## Background
Data centres link transceivers to patch panels, and to each other, with two-fibre cords. We need a 7 m duplex LC-LC patch cord in OM3 multimode fibre, one fibre for each direction. We expect to sell 250,000 a year. Technicians fit them by hand in crowded racks that stay running.

The maker is a cable-assembly firm that stamps, turns, cold-forms, winds springs, die-casts and moulds standard engineering plastics. It buys cable, optical parts, tubing and labels from the usual suppliers.

## Goals
- One finger, from the latch side, frees both plugs of an end with under 15 N and no tools.
- The cord can be drawn backwards out of a bundle without its latches snagging.
- Transmitter meets receiver as delivered. A technician can swap the two plugs of an end without tools.
- The cord stays in under a 67 N pull, even if one plug takes it all, and the glass carries none of it.
- It lasts 500 matings, with under 0.5 dB loss per connection.
- The tips arrive clean, and the two fibres can be told apart at both ends.

## Constraints
- **Port (IEC 61754-20):** 4.69 mm square, taking the first 12.1 mm of the plug. Plug nose 4.42 to 4.52 mm square.
- **Latch:** catch faces 8.5 to 8.7 mm behind the nose; ears 4.2 to 4.4 mm wide, reaching 5.05 mm above the axis. They clear the port when they sink 1.5 mm. Root 3.3 mm wide, its top 5.65 mm above the plug's underside; tail 2.3 mm wide.
- **Ferrule:** 1.249 mm across, free tip 10.4 mm ahead of the catch. Mating pushes it back 0.5 mm against 5 to 6 N.
- **Spacing:** 6.25 mm between the two plugs, 14 mm between neighbouring pairs.
- **Length:** at most 75 mm from ferrule tip to the end of whatever is fixed to the plug.
- **Environment:** indoors, 0 to 50 °C, up to 85% humidity. Plastics on the plugs to UL 94 V-0.

---

## What the port and the pull demand
The port fixes the nose, latch outline and ferrule position. Three things remain to be solved:

- The ferrule must move back 0.5 mm while the cord stays still.
- A 67 N pull must go round the glass. The mated ferrule spring adds 5.4 N, so one plug's latch and body joint see about 72 N.
- Both latches must sink 1.5 mm under one finger, with nothing but the plugs entering the 12.1 mm that the port takes.

Distances below are measured back from the nose face.

## Choices that shape the plug

| Choice | Alternative | Why it loses |
|---|---|---|
| Two single plugs in a removable clip | One housing for both fibres | The plugs could not be swapped to change polarity. |
| One sprung trigger over both latches | Bare latches | Their open tails point backwards and snag. |
| | Sliding pull tab | A 45° wedge needs at least 1.5 mm of slide and another moving piece. A finger can reach the latches anyway. |
| Yarn crimped on a post, jacket left loose | Crimp that clamps jacket and buffer | Over the 19 mm from barrel to clamp, 0.5 mm of ferrule travel would bow the buffer by (2/π)√(19 × 0.5) ≈ 2 mm. It has 0.15 mm of room a side. |
| Brass post | Post moulded in one with the rear body | Its wall would be 0.33 mm at the grooves, and plastic creeps under a lasting crimp. |
| Housing split along its roof | Closed square housing | The barbs must spread each wall by about 0.33 mm. A wall held at both corners would strain 12 × 0.33 × 0.5 / 3.4² ≈ 17%. |
| V-0 polyamide 6 | PEI | PEI keeps its strength when damp, but lies outside the standard plastics that we mould. The cost is strength in humid rooms, and for the housing and the rear body it proves too high (see the 67 N pull below). |

## Letting the ferrule float
The ferrule is bought pressed into a barrel with a 2.7 mm hexagon flange. The flange slides in a 2.85 mm hexagon pocket, which stops it turning and twisting the fibre. At rest its 45° cone sits on a matching seat, which puts the tip 10.4 mm ahead of the catch. The rear body's nose stops it after 1 mm, twice the travel that mating needs.

The spring has 0.35 mm stainless wire, 2.05 mm mean diameter and nine working turns. Its rate is 70,000 × 0.35⁴ / (8 × 2.05³ × 9) ≈ 1.7 N/mm. It is 8.7 mm long free and 5.5 mm mated, which gives 3.2 × 1.7 ≈ 5.4 N.

Behind the barrel, a PTFE tube of 1.2 mm bore guides the 0.9 mm buffer. The tube is stretched over a stub 1.3 mm across and 1.5 mm long. Only 1.2 mm separates its end from the jacket, so it cannot work off.

## Taking the pull round the glass
The load runs from yarn to crimp sleeve, post, rear body, barbs, housing, latch ears and port.

- **Post:** at its grooves it has 2.1 mm² of brass, so 67 / 2.1 ≈ 32 MPa. Its collar bears on 2.5 mm² of plastic, about 26 MPa.
- **Barbs:** two barbs bear on about 0.8 mm² of flat face, and on 1.2 mm² once their rounded corners bed in: 72 / 1.2 ≈ 60 MPa. This is a weak link.
- **Latch root:** a straight strut about 0.64 mm thick and 3.3 mm wide. Direct compression is 72 / 2.1 ≈ 34 MPa. Bending depends on how the port holds the ears; I estimate 48 MPa in all, to be tested.

The sleeve's neck has a 1.9 mm bore round the 1.8 mm jacket, so the buffer stays free. A shrink tube holds the jacket and hooks behind the sleeve's bell mouth. A slotted boot spreads side bends.

## One finger, two latches
The trigger is a 0.46 mm arch on the clip, 10 mm wide. Its tip lies over both latch tails, which also shields them from other cords. The tip sits at 12.6 mm when free and swings forward to about 12.15 mm when pressed, only 0.05 mm outside the port.

Pressing the tip 2.9 mm lowers the ears by about 1.8 mm, until the latch tails land on the rear bodies. That stop limits the strain. The latch's 0.65 mm root turns 0.32 rad over about 2.6 mm: 0.65 × 0.32 / (2 × 2.6) ≈ 4%. I estimate about 3% in the trigger.

## Swapping polarity
The ends are built crossed. To change one, the technician draws the boots back and pulls the clip off. Its barbs have 45° backs, so a firm pull releases them. The 1.8 mm legs then leave through 2.1 mm side slits.

## Making a million plugs a year
Four plugs a cord make a million of each plug piece, and half a million clips. That pays for moulds and automatic metalworking.

| Piece | Material | Process | What it asks of the shape |
|---|---|---|---|
| Housing | PA6 V0 | Injection moulded, halves parting sideways | Latch gap, ears and windows open to the sides; two cores meet at the cone seat |
| Rear body | PA6 V0 | Moulded over the post | Cores from both ends |
| Duplex clip | PA6 V0 | Injection moulded | Slits and trigger open sideways; pocket cores meet at the barbs |
| Boot | TPE, V-0 grade | Injection moulded | Slots open to the halves; sloped groove strips off its core |
| Dust cap | LDPE, V-0 grade | Injection moulded | Parts at the rim of the head |
| Crimp post | Brass C360 | Turned in one chucking, tumbled | Straight bore, shallow grooves |
| Crimp sleeve | Brass C260 | Cold formed, crimped at assembly | Round blank that slides over yarn and jacket |
| Spring | Stainless 304 | Coiled | Turns about six wires across |

Bought parts are the zipcord, the zirconia ferrule in its nickel-plated barrel, PTFE tube, white and yellow shrink tube, leg markers and label. The ferrule's accuracy decides the loss, so it comes from a specialist. The zipcord has bend-insensitive OM3 fibre, specified for turns down to 7.5 mm radius: in the delivery coil the legs turn at about 18 mm near the plugs, which is tight for ordinary 50/125 fibre.

## Building the ends on the cord
1. Push the guide tube on the barrel. Drop both into the housing, add the spring and snap in the rear body with its post.
2. Thread markers, boots, shrink tubes and sleeves on the split legs.
3. Strip the fibre, inject epoxy and feed the fibre into the ferrule.
4. Spread the yarn on the post, crimp the sleeve and shrink the tube.
5. Cure, cleave, polish and measure the loss.
6. Slide on the clips with the polarity crossed, then seat the boots.
7. Clean and inspect the tips, cap them, label and coil.

## Checked against the brief

| Target | Verdict |
|---|---|
| Port and latch sizes | Met at nominal size: nose 4.47 mm, catch at 8.6 mm, ears 4.3 mm wide and 5.05 mm high, root and tail as given. Damp polyamide 6 can swell by more than the 1.1% that the nose has to spare, so the housing's new plastic must swell less. Its swelling and the pressed trigger's 0.05 mm clearance from the port are to be tested. |
| Ears sink 1.5 mm | Met: about 1.8 mm at the stop |
| Release under 15 N | To be tested; estimate 7 N with latches in polyamide |
| No snagging | To be tested: the trigger covers the latch tails, but the ears' rear faces stay bare ahead of it |
| Tip position, 5 to 6 N | Met at nominal size: 10.4 mm and 5.4 N. Wire 0.01 mm thicker adds about 12%, so each batch is measured. |
| 67 N on one plug | Missed when damp: estimate 40 to 50 N in saturated polyamide, which yields at about 30 to 35 MPa. Nor is it shown at ordinary moisture, where polyamide 6 yields at about 45 to 50 MPa and the latch root sees 48. Before release, the housing and the rear body must change to a V-0 plastic that is strong enough when damp at 50 °C and bears the latch's 4% strain. It will be stiffer than damp polyamide, so the release force must be worked out again. To be tested damp at 50 °C; a pair shares the load. |
| No pull on the glass | Met in the plug, where the yarn carries it. Missed along the cord unless its fibre lies slack: mated ferrules can follow only 1 mm in 7 m, and the yarn stretches more. The slack needed must be worked out with the cord's maker, then tested. |
| 500 matings, 0.5 dB | To be tested, also at 0 °C, 50 °C and 85% humidity |
| Crossed polarity, swap without tools | Met by layout; the clip's pull-off force is to be tested |
| Clean tips, fibres told apart | Clean: four caps keep dust off, but each tip must pass inspection first. Told apart: met by white and yellow tubes. |
| 6.25 mm and 14 mm spacing | Met: 6.25 mm nominal, clip 12.2 mm wide |
| 75 mm length | Met: 63.8 mm to the end of the shrink tube |
| 7 m cord | Met by cutting to length |
| V-0 plastics | To be checked: the moulded pieces are of V-0 grades, but a rating holds only down to its certified thickness, and walls here go down to about 0.3 mm. The tubes' certificates are to be checked too. |

One more weak spot remains: nothing seals the plug against water. The model's housing and rear body are still in polyamide 6.

design.py (build123d, millimetres) builds the pieces and their assembly, and ends with product, the parts list, where each made piece names the folder of its shop programs. Its other words: bodies: what moves as one, the first standing still; joins: how the copies of a body hold; joints: a tree, each at 0 in the pose drawn; holds_by: the pair that keeps a setting, or hand, or load; loose: taken away before the rest moves; flexible: thin and springy; stops: copies that meet at the end of a range; followers: pushed along until they touch; springs: their two ends; cables: drawn only; order: each copy with the way it comes from, and how far; show: about six seconds of the product at work; set: formed after fitting; in_place: wound, tied or threaded where it sits; limbs: a latch, tab or flap that bends as part of its piece; yearly: how many are made in a year; spec: the ratings, loads, sizes and flows of such a product; tools: tool points with their payload.

FILE: design.py
"""Duplex LC-LC OM3 patch cord. The pieces of a plug share one frame: x back from the nose, z toward the latch."""
from math import cos, radians, sin, tan

from build123d import *


# Plug face and latch: IEC 61754-20, TIA-604-10
PITCH = 6.25
FRAME, FRAME_R, NOSE_CHAMFER = 4.47, 0.4, 0.25
NOSE_BORE, NOSE_DEPTH = 3.1, 3.4
FERRULE_D, FERRULE_L, FERRULE_FREE, TIP_FACE, FIBRE_BORE = 1.249, 6.4, 4.95, 0.75, 0.127
CATCH, TIP_TO_CATCH = 8.6, 10.4
ROOT_X, ROOT_W, ROOT_HEIGHT, TAIL_W, LATCH_ANGLE = 1.2, 3.3, 5.65, 2.3, 14
EAR_X, EAR_CREST, EAR_W, EAR_Z, EAR_T = 6.5, 0.7, 4.3, 5.05, 0.8
HALF, TIP = FRAME / 2, CATCH - TIP_TO_CATCH
ROOT_Z, FERRULE_END = ROOT_HEIGHT - HALF, TIP + FERRULE_L

PLAY, SNAP_PLAY, DRAFT, EDGE_R, LEAD = 0.05, 0.15, 0.5, 0.3, 0.15

# Housing
HOUSING_L, LATCH_END, KNOB_L, KNOB_Z, TAIL_Z = 12.5, 13.1, 1.6, 6.4, 5.45
GAP_X, GAP_H, KNEE_X, KNEE_R, WAIST = 2.8, 0.5, 2.9, 3, (5.3, 3.35)
GAP_Z = HALF + GAP_H
WINDOW_X, WINDOW_L, WINDOW_H, WINDOW_R = 9.1, 1.1, 1.8, 0.25
DIMPLE_X, DIMPLE_D, DIMPLE_DEPTH = 7.2, 1.6, 0.05
GATE_X, GATE_FLAT, GATE_SINK = 4, 1.4, 0.2  # a flat across the underside keeps the gate's stub off the port
SEAT_D, POCKET_AF, SOCKET, SOCKET_R = 2.2, 2.85, 3.35, 0.4
SPLIT_X, SPLIT_W = 4.4, 1  # in the roof, under the latch: lets the walls spread over the rear body's barbs

# Flanged ferrule, spring and guide tube
BARREL_X, CONE_X, FLANGE_END, SHANK_END, BARREL_END = TIP + FERRULE_FREE, 3.8, 5.6, 7, 8.5
BARREL_NOSE_D, FLANGE_AF, SHANK_D, STUB_D, BUFFER_BORE, TRAVEL = 2, 2.7, 1.6, 1.3, 0.95, 1
WIRE, SPRING_D, COILS, SPRING_FREE, SPRING_L = 0.35, 2.4, 9, 8.7, 6  # 5.4 N when mated, 0.5 back
GUIDE_L, GUIDE_D, GUIDE_BORE = 18.8, 1.5, 1.2  # stretched on the stub, and too long to leave it before it meets the jacket

# Rear body
BODY_X, SQUARE_X, SPRING_END = FLANGE_END + TRAVEL, HOUSING_L + SNAP_PLAY, FLANGE_END + SPRING_L
LUG_END, SQUARE_END, LUG_OUT, LUG_H = 14.2, 18.7, 0.5, 1
SPRING_BORE, PASSAGE_D = 2.55, 1.75
BARB_SPANS, BARB_L, BARB_H, BARB_LAND = (3.9, 4.3), 1, 1.7, 0.2  # at the barbs' lower and upper edges
RECESS_X, RECESS_L, RECESS_Z, RECESS_H = 16.1, 1.7, 0.8, 1.2
SPIGOT_D, SPIGOT_END, BEAD_D, BEAD_X, BEAD_L = 3.6, 22.3, 4.2, 21.1, 1

# Crimp post and sleeve
POST_D, COLLAR_D, POST_X, POST_END, DRILL_POINT = 2.7, 3, 17, 27, 118
WAIST_X, GROOVE_X, GROOVES, GROOVE_PITCH, GROOVE_W, GROOVE_D = 18.1, 23.3, 3, 1.1, 0.5, 2.4
CRIMP_AF, CRIMP_X, NECK_X, NECK_END, SLEEVE_END = 3.25, 22.5, 27.8, 31, 31.5
NECK_D, NECK_BORE, BELL_D, BELL_BORE = 2.55, 1.9, 2.8, 2.2  # the neck clears the jacket, so that the buffer slides in it

# Duplex clip
CLIP_END, CLIP_WALL, CLIP_R = 19.5, 0.7, 0.9
SLIT_TOP, SLIT_H, HEEL_L, HEEL_H = 0.2, 2.1, 1.4, 0.4
TRIGGER_W, TRIGGER_TIP = 10, (12.8, 6.75)  # pressed or free, it stays behind the 12.1 that an LC port takes
TRIGGER_ROOT, TRIGGER_R = 18.9, 3
TRIGGER_T, TRIGGER_DRAFT, RIBS, RIB_PITCH, RIB_R = 0.46, 0.2, 3, 0.75, 0.15
CLIP_BARB, CLIP_BARB_BACK = 0.3, 45  # the sloped back lets a firm pull take the clip off
RELIEF_H = 2  # a gap over the middle wall lets the roof bend with the trigger
CLIP_TOP = HALF + PLAY + CLIP_WALL
CLIP_W, CLIP_CATCH = PITCH + 2 * CLIP_TOP, RECESS_X + RECESS_L / 2 - CLIP_BARB - PLAY

# Where latch and trigger turn as they bend (x, z), and how far; the ears then lie about level with the latch's root
LATCH_PIVOT, LATCH_SWING, TRIGGER_PIVOT, TRIGGER_SWING = (3.3, 3.2), 18.4, (19.1, 4.4), 25.5

# Boot, shrink tube and dust cap
BOOT_X, BOOT_TAPER_X, BOOT_END, BOOT_D, BOOT_END_D = 19.6, 31, 46, 5.1, 4.1
SLOTS, SLOT_STEP, SLOT_W, SLOT_WEB = (36, 40.4), 1.6, 0.5, 1.2
BOOT_BORE, BOOT_NECK_X, BOOT_NECK_D, BOOT_MOUTH = 3.8, 33, 3, 2.7
SHRINK_D, SHRINK_END, SHRINK_WALL = 2.5, 62, 0.25
CAP_D, CAP_HEAD_D, CAP_OUT, CAP_RIM, CAP_FLARE = 3, 4.2, 4, 0.9, 0.9
CAP_BORE, CAP_GRIP, CAP_GRIP_END, CAP_CLEAR, CAP_OFF = 1.4, 1.16, 1, 0.4, 12

# Cord: zipcord with bend-insensitive OM3 50/125 fibre, and the way it lies
CORD_D, MARKER_L, LABEL_L, FILM = 1.8, 8, 25, 0.15
BUFFER_D, FIBRE_D = 0.9, 0.125
END_PLACES = ((-74.5, -23.5, 99, -94), (74, -12.5, 82, 81))  # nose x, y, heading, roll
LEG_R, LEG_TURNS = 18, (-34, -32, 35, 34)  # each leg's bend, from shrink tube to marker
LABEL_AT, LEAD_IN, CROSSING, LEAD_OUT = (16, 96, 12), (-63, 81, 3.5), (-30, 79, 11), (54, 85, 12.5)
COIL_CENTRE, COIL_START = (-2, 24), 120
COIL_OUTER = (84, 86, 86, 80, 77, 80, 81, 88, 90, 80, 74, 77)  # radii, clockwise from the start
COIL_INNER = (66, 72, 71, 67, 64, 64, 65, 69, 71, 68, 61, 60)
LAYERS = ((6, 1), (5, 0.15), (3, 0.95))  # turns, and how far across the coil the layer ends


def rod(d, start, end, mode=Mode.ADD):
    """A round boss or bore on the plug's axis."""
    with Locations(Plane.YZ.offset((start + end) / 2)):
        Cylinder(d / 2, end - start, mode=mode)


def cone(d_start, d_end, start, end, mode=Mode.ADD):
    """A tapered boss or bore on the plug's axis."""
    with Locations(Plane.YZ.offset((start + end) / 2)):
        Cone(d_start / 2, d_end / 2, end - start, mode=mode)


def hex_cone(across_flats, tip_d, start, end):
    """A hexagon that begins in a 45 degree cone: the barrel's flange, and its seat."""
    with BuildPart() as flange:
        with BuildSketch(Plane.YZ.offset(start)):
            RegularPolygon(across_flats / 2, 6, major_radius=False)
        extrude(amount=end - start)
        cone(tip_d, tip_d + 2 * (end - start), start, end, Mode.INTERSECT)
    return flange.part


def rising(start, x):
    """In the latch's side view, the point at x on the line that rises from start at the latch's angle."""
    return x, start[1] + (x - start[0]) * tan(radians(LATCH_ANGLE))


def bead():
    """The ring on the rear body that holds the boot; both flanks slope, so that the boot strips off its core."""
    cone(SPIGOT_D, BEAD_D, BEAD_X - (BEAD_D - SPIGOT_D) / 2, BEAD_X)
    cone(BEAD_D, SPIGOT_D, BEAD_X, BEAD_X + BEAD_L)


def housing_room():
    """Cone seat, hexagon pocket, the socket for the rear body with its lead-in, and the split in its roof."""
    with BuildPart() as room:
        rod(SEAT_D, NOSE_DEPTH, BODY_X)
        add(hex_cone(POCKET_AF, SEAT_D, CONE_X + (SEAT_D - BARREL_NOSE_D) / 2, BODY_X))
        with BuildSketch(Plane.YZ.offset(BODY_X - SNAP_PLAY)):
            RectangleRounded(SOCKET, SOCKET, SOCKET_R)
        extrude(amount=HOUSING_L - BODY_X + SNAP_PLAY, taper=-DRAFT)
        with BuildSketch(Plane.YZ.offset(HOUSING_L - EDGE_R)):
            RectangleRounded(SOCKET, SOCKET, SOCKET_R)
        extrude(amount=EDGE_R, taper=-30)
        with BuildSketch() as split:
            with Locations(((SPLIT_X + HOUSING_L) / 2, 0)):
                Rectangle(HOUSING_L - SPLIT_X, SPLIT_W)
            fillet(split.vertices().group_by(Axis.X)[0], SPLIT_W / 2 - PLAY)
        extrude(amount=HALF)
    return room.part


def make_housing():
    knee, step, catch = (KNEE_X, ROOT_Z), (EAR_X, WAIST[1]), (CATCH, EAR_Z)
    ramp = [rising(knee, EAR_X), rising(catch, CATCH - EAR_CREST)]
    with BuildPart() as housing:
        with BuildSketch(Plane.YZ):
            RectangleRounded(FRAME, FRAME, FRAME_R)
        extrude(amount=HOUSING_L)
        chamfer(housing.faces().sort_by(Axis.X)[0].edges(), NOSE_CHAMFER)
        # Latch: a wide root that bends when pressed and is a straight strut under a pull, a stiff narrow tail with its knob, and the ears
        with BuildSketch(Plane.XZ) as root:
            with BuildLine():
                Polyline((GAP_X, HALF), (ROOT_X, HALF), (ROOT_X, ROOT_Z), knee, ramp[0], step, WAIST, (GAP_X, GAP_Z))
                ThreePointArc((GAP_X, GAP_Z), (GAP_X - GAP_H / 2, HALF + GAP_H / 2), (GAP_X, HALF))
            make_face()
            fillet(root.vertices().group_by(Axis.X)[0].sort_by(Axis.Y)[-1], EDGE_R)
            fillet([v for v in root.vertices() if abs(v.X - KNEE_X) < PLAY], KNEE_R)
        extrude(amount=ROOT_W / 2, both=True)
        with BuildSketch(Plane.XZ) as tail:
            Polygon(step, (LATCH_END, TAIL_Z), (LATCH_END, KNOB_Z), (LATCH_END - KNOB_L, KNOB_Z),
                    rising(catch, LATCH_END - KNOB_L), *reversed(ramp), align=None)
            fillet(tail.vertices().group_by(Axis.Y)[-1], EDGE_R)
        extrude(amount=TAIL_W / 2, both=True)
        with BuildSketch(Plane.XZ):
            Polygon((EAR_X, ramp[0][1] - EAR_T / 2), (CATCH, EAR_Z - EAR_T), catch, *reversed(ramp), align=None)
        extrude(amount=EAR_W / 2, both=True)
        rod(NOSE_BORE, 0, NOSE_DEPTH, Mode.SUBTRACT)
        add(housing_room(), mode=Mode.SUBTRACT)
        with BuildSketch(Plane.XZ):
            with Locations((WINDOW_X, 0)):
                RectangleRounded(WINDOW_L, WINDOW_H, WINDOW_R)
        extrude(amount=HALF, both=True, mode=Mode.SUBTRACT)
        with Locations(Pos(DIMPLE_X, HALF) * Rot(X=90)):
            Cylinder(DIMPLE_D / 2, 2 * DIMPLE_DEPTH, mode=Mode.SUBTRACT)
        with Locations((GATE_X, 0, -HALF)):
            Box(GATE_FLAT, FRAME, 2 * GATE_SINK, mode=Mode.SUBTRACT)
    return housing.part


def body_room():
    """Spring chamber, and the passage from it to the crimp post, with a lead-in for the guide tube."""
    with BuildPart() as room:
        cone(SPRING_BORE + PLAY, SPRING_BORE - PLAY, BODY_X, SPRING_END)
        cone(PASSAGE_D + LEAD, PASSAGE_D, SPRING_END, SPRING_END + EDGE_R)
        rod(PASSAGE_D, BODY_X, POST_X)
    return room.part


def barbs():
    """The spring holds them against the rear edges of the housing's windows. Their crests lean as the walls do when they spread."""
    catch, foot, flank = WINDOW_X + WINDOW_L / 2, WINDOW_X + WINDOW_L / 2 - BARB_L, SOCKET / 2 - PLAY
    with BuildPart() as pair:
        for z, span in zip((-BARB_H / 2, BARB_H / 2), BARB_SPANS):
            with BuildSketch(Plane.XY.offset(z)):
                Polygon((foot, 0), (catch, 0), (catch, span / 2), (catch - BARB_LAND, span / 2), (foot, flank), align=None)
        loft()
        mirror(about=Plane.XZ)
        with BuildSketch(Plane.XZ):
            with Locations((WINDOW_X, 0)):
                RectangleRounded(WINDOW_L, BARB_H, WINDOW_R)
        extrude(amount=HALF, both=True, mode=Mode.INTERSECT)
    return pair.part


def make_rear_body():
    key_x, key_z = SPLIT_X + SPLIT_W / 2, POCKET_AF / 2
    with BuildPart() as body:
        with BuildSketch(Plane.YZ.offset(SQUARE_X)):
            RectangleRounded(FRAME, FRAME, FRAME_R)
        extrude(amount=SQUARE_END - SQUARE_X)
        chamfer(body.faces().sort_by(Axis.X)[-1].edges(), NOSE_CHAMFER)
        with BuildSketch(Plane.YZ.offset(SQUARE_X)):
            RectangleRounded(SOCKET, SOCKET, SOCKET_R)
        extrude(amount=BODY_X - SQUARE_X, taper=DRAFT)
        fillet(body.faces().filter_by(Plane.YZ).sort_by(Axis.X)[1].inner_wires()[0].edges(), LEAD)
        # A key that closes the housing's split, and lets the body in one way up only
        with Locations(((key_x + SQUARE_X) / 2, 0, (key_z + HALF) / 2)):
            Box(SQUARE_X - key_x, SPLIT_W - 2 * PLAY, HALF - key_z)
        add(barbs())
        # Lugs that stop the clip, and recesses for its barbs
        with Locations(((SQUARE_X + LUG_END) / 2, 0, LUG_H / 2 - HALF)):
            Box(LUG_END - SQUARE_X, FRAME + 2 * LUG_OUT, LUG_H)
        with Locations(*[(RECESS_X, y, RECESS_Z) for y in (-HALF, HALF)]):
            Box(RECESS_L, 2 * (CLIP_BARB + SNAP_PLAY), RECESS_H, mode=Mode.SUBTRACT)
        rod(SPIGOT_D, SQUARE_END, SPIGOT_END)
        bead()
        add(body_room(), mode=Mode.SUBTRACT)
        add(make_crimp_post(), mode=Mode.SUBTRACT)
        rod(PASSAGE_D, POST_X, SPIGOT_END, Mode.SUBTRACT)
    return body.part


def make_crimp_post():
    grooves = [GROOVE_X + n * GROOVE_PITCH for n in range(GROOVES)]
    with BuildPart() as post:
        rod(POST_D, POST_X, POST_END)
        chamfer(post.faces().sort_by(Axis.X)[-1].edges(), LEAD)
        rod(COLLAR_D, POST_X, WAIST_X)
        # The knurled collar holds it in the rear body against pull and twist, and ring grooves grip the aramid yarn
        for start, end in [(WAIST_X, SPIGOT_END), *[(x, x + GROOVE_W) for x in grooves]]:
            rod(POST_D, start, end, Mode.SUBTRACT)
            rod(GROOVE_D, start, end)
        rod(PASSAGE_D, POST_X, POST_END, Mode.SUBTRACT)
    return post.part


def neck(grow=0, mode=Mode.ADD):
    """The outside of the crimp sleeve's neck and of its bell mouth."""
    rod(NECK_D + grow, NECK_X, NECK_END, mode)
    cone(NECK_D + grow, BELL_D + grow, NECK_END, SLEEVE_END, mode)


def make_crimp_sleeve():
    """As crimped in a stepped die: a hexagon on the post, a neck round the jacket, and a bell mouth left open for the shrink tube."""
    with BuildPart() as sleeve:
        with BuildSketch(Plane.YZ.offset(CRIMP_X)):
            RegularPolygon(CRIMP_AF / 2, 6, major_radius=False)
        extrude(amount=POST_END - CRIMP_X)
        cone(CRIMP_AF, NECK_D, POST_END, NECK_X)
        neck()
        rod(POST_D, CRIMP_X, POST_END, Mode.SUBTRACT)
        cone(POST_D, NECK_BORE, POST_END, NECK_X, Mode.SUBTRACT)
        rod(NECK_BORE, NECK_X, NECK_END, Mode.SUBTRACT)
        cone(NECK_BORE, BELL_BORE, NECK_END, SLEEVE_END, Mode.SUBTRACT)
    return sleeve.part


def make_barrel():
    """The ferrule's flange; its maker presses the ferrule in."""
    with BuildPart() as barrel:
        rod(BARREL_NOSE_D, BARREL_X, CONE_X)
        add(hex_cone(FLANGE_AF, BARREL_NOSE_D, CONE_X, FLANGE_END))
        rod(SHANK_D, FLANGE_END, SHANK_END)
        rod(STUB_D, SHANK_END, BARREL_END - EDGE_R)
        cone(STUB_D, STUB_D - LEAD, BARREL_END - EDGE_R, BARREL_END)
        rod(FERRULE_D, BARREL_X, FERRULE_END, Mode.SUBTRACT)
        rod(BUFFER_BORE, BARREL_X, BARREL_END, Mode.SUBTRACT)
    return barrel.part


def make_ferrule():
    with BuildPart() as ferrule:
        rod(FERRULE_D, TIP, FERRULE_END)
        chamfer(ferrule.faces().sort_by(Axis.X)[0].edges(), (FERRULE_D - TIP_FACE) / 2)
        rod(FIBRE_BORE, TIP, FERRULE_END, Mode.SUBTRACT)
    return ferrule.part


def make_spring():
    with BuildPart() as spring:
        with BuildSketch():
            Circle(SPRING_D / 2)
            Circle(SPRING_D / 2 - WIRE, mode=Mode.SUBTRACT)
        extrude(amount=SPRING_L)
    return spring.part


def make_guide_tube():
    with BuildPart() as tube:
        rod(GUIDE_D, SHANK_END, SHANK_END + GUIDE_L)
        rod(GUIDE_BORE, SHANK_END, SHANK_END + GUIDE_L, Mode.SUBTRACT)
    return tube.part


def make_shrink_tube():
    """As shrunk on the jacket and on the sleeve's neck, where it hooks behind the bell mouth."""
    with BuildPart() as tube:
        neck(2 * SHRINK_WALL)
        cone(BELL_D + 2 * SHRINK_WALL, SHRINK_D, SLEEVE_END, BOOT_NECK_X)
        rod(SHRINK_D, BOOT_NECK_X, SHRINK_END)
        neck(-PLAY, Mode.SUBTRACT)
        rod(CORD_D, SLEEVE_END, SHRINK_END, Mode.SUBTRACT)
    return tube.part


def boot_room():
    """Grips the spigot and its bead, clears the crimp, and narrows round the shrink tube."""
    with BuildPart() as room:
        rod(SPIGOT_D, BOOT_X, SPIGOT_END)
        bead()
        rod(BOOT_BORE, SPIGOT_END, BOOT_TAPER_X)
        cone(BOOT_BORE, BOOT_NECK_D, BOOT_TAPER_X, BOOT_NECK_X)
        cone(BOOT_NECK_D, BOOT_MOUTH, BOOT_NECK_X, BOOT_END)
    return room.part


def make_boot():
    off = (BOOT_D + SLOT_WEB) / 2
    with BuildPart() as boot:
        rod(BOOT_D, BOOT_X, BOOT_TAPER_X)
        cone(BOOT_D, BOOT_END_D, BOOT_TAPER_X, BOOT_END)
        fillet(boot.faces().sort_by(Axis.X)[-1].edges(), EDGE_R)
        add(boot_room(), mode=Mode.SUBTRACT)
        for x in SLOTS:  # pairs of slots, each a quarter turn from the last
            with Locations((x, 0, off), (x, 0, -off), (x + SLOT_STEP, off, 0), (x + SLOT_STEP, -off, 0)):
                Box(SLOT_W, BOOT_D, BOOT_D, mode=Mode.SUBTRACT)
    return boot.part


def make_dust_cap():
    rim, floor = CAP_RIM - CAP_OUT, TIP - CAP_CLEAR
    with BuildPart() as cap:
        rod(CAP_HEAD_D, -CAP_OUT, rim)
        fillet(cap.faces().sort_by(Axis.X)[0].edges(), EDGE_R)
        cone(CAP_HEAD_D, CAP_D, rim, rim + CAP_FLARE)
        cone(CAP_D, CAP_D - 2 * PLAY, rim + CAP_FLARE, BARREL_X)
        # Three flats grip the ferrule behind a long lead-in, and the air leaves between them
        with BuildSketch(Plane.YZ.offset(floor)):
            Circle(CAP_BORE / 2)
            RegularPolygon(CAP_GRIP / 2, 3, major_radius=False, mode=Mode.INTERSECT)
        extrude(amount=BARREL_X - floor, mode=Mode.SUBTRACT)
        cone(CAP_GRIP - PLAY, CAP_BORE + LEAD, CAP_GRIP_END, BARREL_X, Mode.SUBTRACT)
    return cap.part


def clip_pockets():
    """A square pocket for each rear body, less the barb on its outer lip, and the gap between them under the trigger."""
    wall = PITCH / 2 + HALF + PLAY
    crest = wall - PLAY - CLIP_BARB
    foot = CLIP_CATCH + (wall - crest) / tan(radians(CLIP_BARB_BACK))
    with BuildPart() as pockets:
        with BuildSketch(Plane.YZ.offset(LUG_END)):
            with Locations((PITCH / 2, 0)):
                RectangleRounded(FRAME + 2 * PLAY, FRAME + 2 * PLAY, FRAME_R)
        extrude(amount=CLIP_END - LUG_END)
        with BuildSketch(Plane.XY.offset(RECESS_Z)):
            Polygon((RECESS_X - RECESS_L / 2, wall), (CLIP_CATCH - BARB_LAND, crest), (CLIP_CATCH, crest), (foot, wall), align=None)
        extrude(amount=RECESS_H / 2 - 2 * PLAY, both=True, mode=Mode.SUBTRACT)
        mirror(about=Plane.XZ)
        with Locations(((CLIP_CATCH + CLIP_END) / 2, 0, HALF + PLAY - RELIEF_H / 2)):
            Box(CLIP_END - CLIP_CATCH, PITCH, RELIEF_H)
    return pockets.part

def make_duplex_clip():
    middle = (LUG_END + CLIP_END) / 2
    arch = FilletPolyline(TRIGGER_TIP, (TRIGGER_ROOT, TRIGGER_TIP[1]), (TRIGGER_ROOT, CLIP_TOP - EDGE_R), radius=TRIGGER_R).wire()
    with BuildPart() as clip:
        with BuildSketch(Plane.XZ):
            with Locations((middle, 0)):
                Rectangle(CLIP_END - LUG_END, 2 * CLIP_TOP)
        extrude(amount=CLIP_W / 2, both=True, taper=DRAFT)
        fillet([e for e in clip.edges().filter_by(Axis.X) if abs(e.center().Y) > PITCH / 2], CLIP_R)
        # The trigger: a thin arch that bends, ribbed at its tip; a heel below for the other finger
        with BuildSketch(Plane.XZ):
            SlotArc(arch, TRIGGER_T)
            with Locations((CLIP_END - HEEL_L / 2 - EDGE_R, -CLIP_TOP)):
                SlotOverall(HEEL_L, 2 * HEEL_H)
        extrude(amount=TRIGGER_W / 2, both=True, taper=TRIGGER_DRAFT)
        on_top = clip.edges().filter_by_position(Axis.Z, CLIP_TOP - PLAY, CLIP_TOP)
        fillet([e for e in on_top if abs(e.center().X - TRIGGER_ROOT) < TRIGGER_T and e.length > PITCH / 2], EDGE_R)
        with BuildSketch(Plane.XZ):
            with Locations(*[(TRIGGER_TIP[0] + (n + 0.5) * RIB_PITCH, TRIGGER_TIP[1] + TRIGGER_T / 2 - PLAY) for n in range(RIBS)]):
                Circle(RIB_R + PLAY)
        extrude(amount=TRIGGER_W / 2, both=True)
        add(clip_pockets(), mode=Mode.SUBTRACT)
        # Side slits, through which the legs pass; the jaws spring open enough for a shrink tube
        with Locations(*[(middle, y, SLIT_TOP - SLIT_H / 2) for y in (-CLIP_W / 2, CLIP_W / 2)]):
            Box(CLIP_END, 2 * (CLIP_WALL + FRAME_R), SLIT_H, mode=Mode.SUBTRACT)
    return clip.part


def make_leg_marker():
    with BuildPart() as marker:
        rod(CORD_D + 2 * FILM, -MARKER_L / 2, MARKER_L / 2)
        rod(CORD_D, -MARKER_L / 2, MARKER_L / 2, Mode.SUBTRACT)
    return marker.part


def make_label():
    with BuildPart() as label:
        with BuildSketch(Plane.YZ):
            SlotCenterToCenter(CORD_D, CORD_D + 2 * FILM)
            SlotCenterToCenter(CORD_D, CORD_D, mode=Mode.SUBTRACT)
        extrude(amount=LABEL_L / 2, both=True)
    return label.part


def at(place, x, y=0, z=0):
    return (place * Pos(x, y, z)).position


def way(place, x, y=0, z=0):
    return at(place, x, y, z) - place.position


def on_edge(x, y, heading, roll):
    height = CLIP_R + (CLIP_W / 2 - CLIP_R) * abs(sin(radians(roll))) + (CLIP_TOP - CLIP_R) * abs(cos(radians(roll)))
    return Pos(x, y, height) * Rot(Z=heading) * Rot(X=roll)


def marker_place(plug, turn):
    start = Plane(at(plug, SHRINK_END), x_dir=way(plug, 1), z_dir=(0, 0, 1)).location
    chord = 2 * LEG_R * sin(radians(abs(turn) / 2))
    return start * Rot(Z=turn / 2) * Pos(chord) * Rot(Z=turn / 2) * Pos(MARKER_L / 2)


# White above yellow at both ends, with the latches outward: this crosses the polarity
ENDS = [on_edge(*place) for place in END_PLACES]
PLUGS = [end * Pos(Y=side * up * PITCH / 2) for end, side in zip(ENDS, (-1, 1)) for up in (1, -1)]
MARKERS = [marker_place(plug, turn) for plug, turn in zip(PLUGS, LEG_TURNS)]


def coil():
    """The zipcord's centre line. It lies on edge, and climbs to the next layer within a quarter turn."""
    points, start, per_turn = [], 0, len(COIL_OUTER)
    for layer, (turns, end) in enumerate(LAYERS):
        steps = turns * per_turn
        for step in range(steps):
            k = step % per_turn
            radius = COIL_OUTER[k] + (COIL_INNER[k] - COIL_OUTER[k]) * (start + (end - start) * step / steps)
            level = min(layer + max(0, 1 - 4 * (steps - step) / per_turn), len(LAYERS) - 1)
            points.append(at(Pos(*COIL_CENTRE) * Rot(Z=COIL_START - 360 * k / per_turn), radius, 0, CORD_D * (1 + 2 * level)))
        start = end
    return points


def leg(n):
    """Tube n of the zipcord, from its crimp post on the left, through coil and label, to the one on the right."""
    off = CORD_D / 2 * (1, -1)[n]

    def through(place, start, end, y=0):
        return [(at(place, x, y), way(place, end - start)) for x in (start, end)]

    route = [*through(PLUGS[n], POST_END, SHRINK_END), *through(MARKERS[n], -MARKER_L / 2, MARKER_L / 2),
             *[(Vector(point) + (0, 0, off), None) for point in (LEAD_IN, *coil())],
             (Vector(CROSSING) + Vector(-1, 1, 1).normalized() * off, None),
             *through(Pos(LABEL_AT), -LABEL_L / 2, LABEL_L / 2, off), (Vector(LEAD_OUT) + (0, 0, off), None),
             *through(MARKERS[n + 2], MARKER_L / 2, -MARKER_L / 2), *through(PLUGS[n + 2], SHRINK_END, POST_END)]
    return [["frame", point, (along or route[i + 1][0] - route[i - 1][0]).normalized()] for i, (point, along) in enumerate(route)]


def put(copies, place, sense, travel):
    return {"put": copies, "from": way(place, sense), "travel": travel}


def plug_steps(n, p):
    tip = [{"put": [f"Barrel-{n}", f"Ferrule-{n}"]}, put([f"Guide tube-{n}"], p, 1, 5)]
    back = [{"put": [f"Crimp post-{n}"]}, put([f"Rear body-{n}"], p, -1, 10)]
    behind = (f"@tip {n}", f"Spring-{n}", f"@back {n}", f"Crimp sleeve-{n}", SHRINKS[n - 1])
    plug = [{"put": [f"Housing-{n}"]}, *[put([copy], p, 1, 20) for copy in behind]]
    return [{"group": f"tip {n}", "steps": tip}, {"group": f"back {n}", "steps": back}, {"group": f"plug {n}", "steps": plug}]


def end_step(e, end):
    a, b = 2 * e - 1, 2 * e
    return {"group": f"end {e}", "steps": [
        {"put": [f"Duplex clip-{e}"]}, put([f"@plug {a}"], end, -1, 55), put([f"@plug {b}"], end, -1, 55),
        put([f"Boot-{a}", f"Boot-{b}"], end, 1, 50), put([f"Dust cap-{a}", f"Dust cap-{b}"], end, -1, CAP_OFF)]}


if __name__ == "__main__":
    housing, rear_body, post, sleeve = make_housing(), make_rear_body(), make_crimp_post(), make_crimp_sleeve()
    barrel, ferrule, spring, guide = make_barrel(), make_ferrule(), make_spring(), make_guide_tube()
    shrink, boot, cap, clip = make_shrink_tube(), make_boot(), make_dust_cap(), make_duplex_clip()
    marker, label = make_leg_marker(), make_label()
    assembly = Compound(children=[
        *[p * housing for p in PLUGS],  # Housing
        *[p * rear_body for p in PLUGS],  # Rear body
        *[p * post for p in PLUGS],  # Crimp post
        *[p * sleeve for p in PLUGS],  # Crimp sleeve
        *[p * barrel for p in PLUGS],  # Barrel
        *[p * ferrule for p in PLUGS],  # Ferrule
        *[p * Plane.YZ.offset(FLANGE_END).location * spring for p in PLUGS],  # Spring
        *[p * guide for p in PLUGS],  # Guide tube
        *[p * shrink for p in PLUGS[0::2]],  # White shrink tube
        *[p * shrink for p in PLUGS[1::2]],  # Yellow shrink tube
        *[p * boot for p in PLUGS],  # Boot
        *[p * cap for p in PLUGS],  # Dust cap
        *[end * clip for end in ENDS],  # Duplex clip
        *[place * marker for place in MARKERS],  # Leg marker
        Pos(LABEL_AT) * label,  # Label-1
    ])

EACH_PLUG, EACH_END = dict(enumerate(PLUGS, 1)), dict(enumerate(ENDS, 1))
SHRINKS = [f"{colour} shrink tube-{e}" for e in EACH_END for colour in ("White", "Yellow")]
BEIGE, AQUA = "#b0ab99 plastic", "#45b1d2 plastic"
FLANGED_FERRULE = "LC ferrule 1.249 x 6.4, multimode, pressed in its hexagon flange"

product = {
    "name": "Duplex LC-LC OM3 patch cord, 7 m",
    "yearly": 250000,
    "pieces": {
        "Housing": {"folder": "housing", "material": "PA6 V0", "finish": BEIGE},
        "Rear body": {"folder": "rear_body", "material": "PA6 V0", "finish": BEIGE},
        "Duplex clip": {"folder": "duplex_clip", "material": "PA6 V0", "finish": BEIGE},
        # Boots and caps are V-0 grades too
        "Boot": {"folder": "boot", "material": "TPE", "finish": "#cfd1d8 plastic"},
        "Dust cap": {"folder": "dust_cap", "material": "LDPE", "finish": "#efefe9 plastic"},
        "Crimp post": {"folder": "crimp_post", "material": "brass C360", "finish": "brass"},
        "Crimp sleeve": {"folder": "crimp_sleeve", "material": "brass C260", "finish": "brass", "set": True},
        "Spring": {"folder": "spring", "material": "stainless steel 304", "finish": "stainless steel"},
        "Ferrule": {"bought": FLANGED_FERRULE, "material": "zirconia ceramic", "finish": "white plastic", "grams": 0.05},
        "Barrel": {"bought": FLANGED_FERRULE, "material": "brass C360", "finish": "nickel", "grams": 0.1},
        "Guide tube": {"bought": "PTFE tube 1.5 x 1.2", "material": "PTFE", "finish": "white plastic", "flexible": True},
        "White shrink tube": {"bought": "heat-shrink tube 3.2, 2:1, white", "material": "polyolefin",
                              "finish": "#ececec plastic", "flexible": True},
        "Yellow shrink tube": {"bought": "heat-shrink tube 3.2, 2:1, yellow", "material": "polyolefin",
                               "finish": "#d9c93f plastic", "flexible": True},
        "Leg marker": {"bought": "cable marker sleeve 1.8 x 8", "material": "PVC", "finish": "#c3d5df plastic", "flexible": True},
        "Label": {"bought": "wrap-round cable label 25", "material": "PET", "finish": "#cdd8e0 plastic", "flexible": True},
    },
    "bodies": {"frame": [],
               **{f"ferrule {n}": [f"Barrel-{n}", f"Ferrule-{n}", f"Guide tube-{n}"] for n in EACH_PLUG},
               **{f"cap {n}": [f"Dust cap-{n}"] for n in EACH_PLUG}},
    "joins": [join for n in EACH_PLUG for join in (
        [f"Guide tube-{n}", f"Barrel-{n}", "press"],
        [f"Rear body-{n}", f"Crimp post-{n}", "overmould"], [f"Rear body-{n}", f"Housing-{n}", "snap"],
        [f"Crimp sleeve-{n}", f"Crimp post-{n}", "crimp"], [SHRINKS[n - 1], f"Crimp sleeve-{n}", "press"],
        [f"Boot-{n}", f"Rear body-{n}", "snap"], [f"Duplex clip-{(n + 1) // 2}", f"Rear body-{n}", "snap"])],
    "joints": [joint for n, p in EACH_PLUG.items() for joint in (
        {"name": f"float {n}", "type": "slide", "on": "frame", "moves": f"ferrule {n}", "at": at(p, 0), "axis": way(p, 1),
         "range": [0, TRAVEL]},
        {"name": f"uncap {n}", "type": "slide", "on": f"ferrule {n}", "moves": f"cap {n}", "at": at(p, 0), "axis": way(p, -1),
         "range": [0, CAP_OFF], "loose": True, "holds_by": [f"Dust cap-{n}", f"Ferrule-{n}"]})],
    "stops": [{"joint": f"float {n}", "at": value, "between": [f"Barrel-{n}", f"{piece}-{n}"]}
              for n in EACH_PLUG for value, piece in ((0, "Housing"), (TRAVEL, "Rear body"))]
    + [{"joint": f"latch {n}", "at": LATCH_SWING, "between": [f"latch {n}", f"Rear body-{n}"]} for n in EACH_PLUG],
    "springs": [{"copy": f"Spring-{n}", "from": ["frame", at(p, SPRING_END)], "to": [f"ferrule {n}", at(p, FLANGE_END)]}
                for n, p in EACH_PLUG.items()],
    "limbs": [
        *[{"name": f"latch {n}", "of": f"Housing-{n}", "box": [[LATCH_PIVOT[0], -HALF, GAP_Z], [LUG_END, HALF, KNOB_Z + 1]],
           "at": at(p, LATCH_PIVOT[0], 0, LATCH_PIVOT[1]), "axis": way(p, 0, 1), "range": [0, LATCH_SWING]}
          for n, p in EACH_PLUG.items()],
        *[{"name": f"trigger {e}", "of": f"Duplex clip-{e}",
           "box": [[CATCH, -CLIP_W / 2, TRIGGER_PIVOT[1]], [BOOT_X, CLIP_W / 2, KNOB_Z + 2]],
           "at": at(end, TRIGGER_PIVOT[0], 0, TRIGGER_PIVOT[1]), "axis": way(end, 0, -1), "range": [0, TRIGGER_SWING]}
          for e, end in EACH_END.items()]],
    "followers": [{"joint": f"latch {n}", "between": [f"latch {n}", f"trigger {(n + 1) // 2}"], "toward": -1} for n in EACH_PLUG],
    "cables": [
        *[{"d": CORD_D, "finish": AQUA, "through": leg(n)} for n in (0, 1)],
        # In each plug the buffer runs on to the ferrule, and the bare 50/125 fibre to its tip; epoxy pots both in the barrel
        *[{"d": d, "finish": finish, "through": [[body, at(p, start), way(p, -1)], [f"ferrule {n}", at(p, end), way(p, -1)]]}
          for n, p in EACH_PLUG.items() for d, finish, body, start, end in (
              (BUFFER_D, "white plastic", "frame", POST_END, FERRULE_END), (FIBRE_D, "clear", f"ferrule {n}", FERRULE_END, TIP))]],
    # Each rear body is moulded over its post. Markers, boots, shrink tubes and sleeves are first threaded on the legs, and
    # the ends are built on the cord: fibre set in epoxy, yarn crimped, epoxy cured, tip polished
    "order": [*[step for n, p in EACH_PLUG.items() for step in plug_steps(n, p)], *[end_step(e, end) for e, end in EACH_END.items()],
              {"put": [f"Leg marker-{n}" for n in EACH_PLUG], "in_place": "threaded"},
              put(["@end 1"], ENDS[0], -1, 20), put(["@end 2"], ENDS[1], -1, 20), {"put": ["Label-1"], "in_place": "wound"}],
    "show": [{"move": {f"{joint} {n}": value for n in each}, "seconds": 1} for joint, each, value in (
        ("uncap", EACH_PLUG, CAP_OFF), ("float", EACH_PLUG, TRAVEL), ("trigger", EACH_END, TRIGGER_SWING),
        ("float", EACH_PLUG, 0), ("trigger", EACH_END, 0), ("uncap", EACH_PLUG, 0))],
    "spec": {"mates": [["Housing-1", "LC duplex plug"], ["Housing-3", "LC duplex plug"]],
             "swap": {"pull": way(ENDS[0], 1), "grip": "Duplex clip-1", "release": "trigger 1", "tools": False},
             "work": [{"drive": "trigger 1", "by": "finger", "out": "latch 1", "travel": LATCH_SWING}],
             "loads": [{"on": "Crimp sleeve-1", "newtons": 67, "way": way(PLUGS[0], 1)}],
             "grams": 50},  # 44 g of it is cord
}
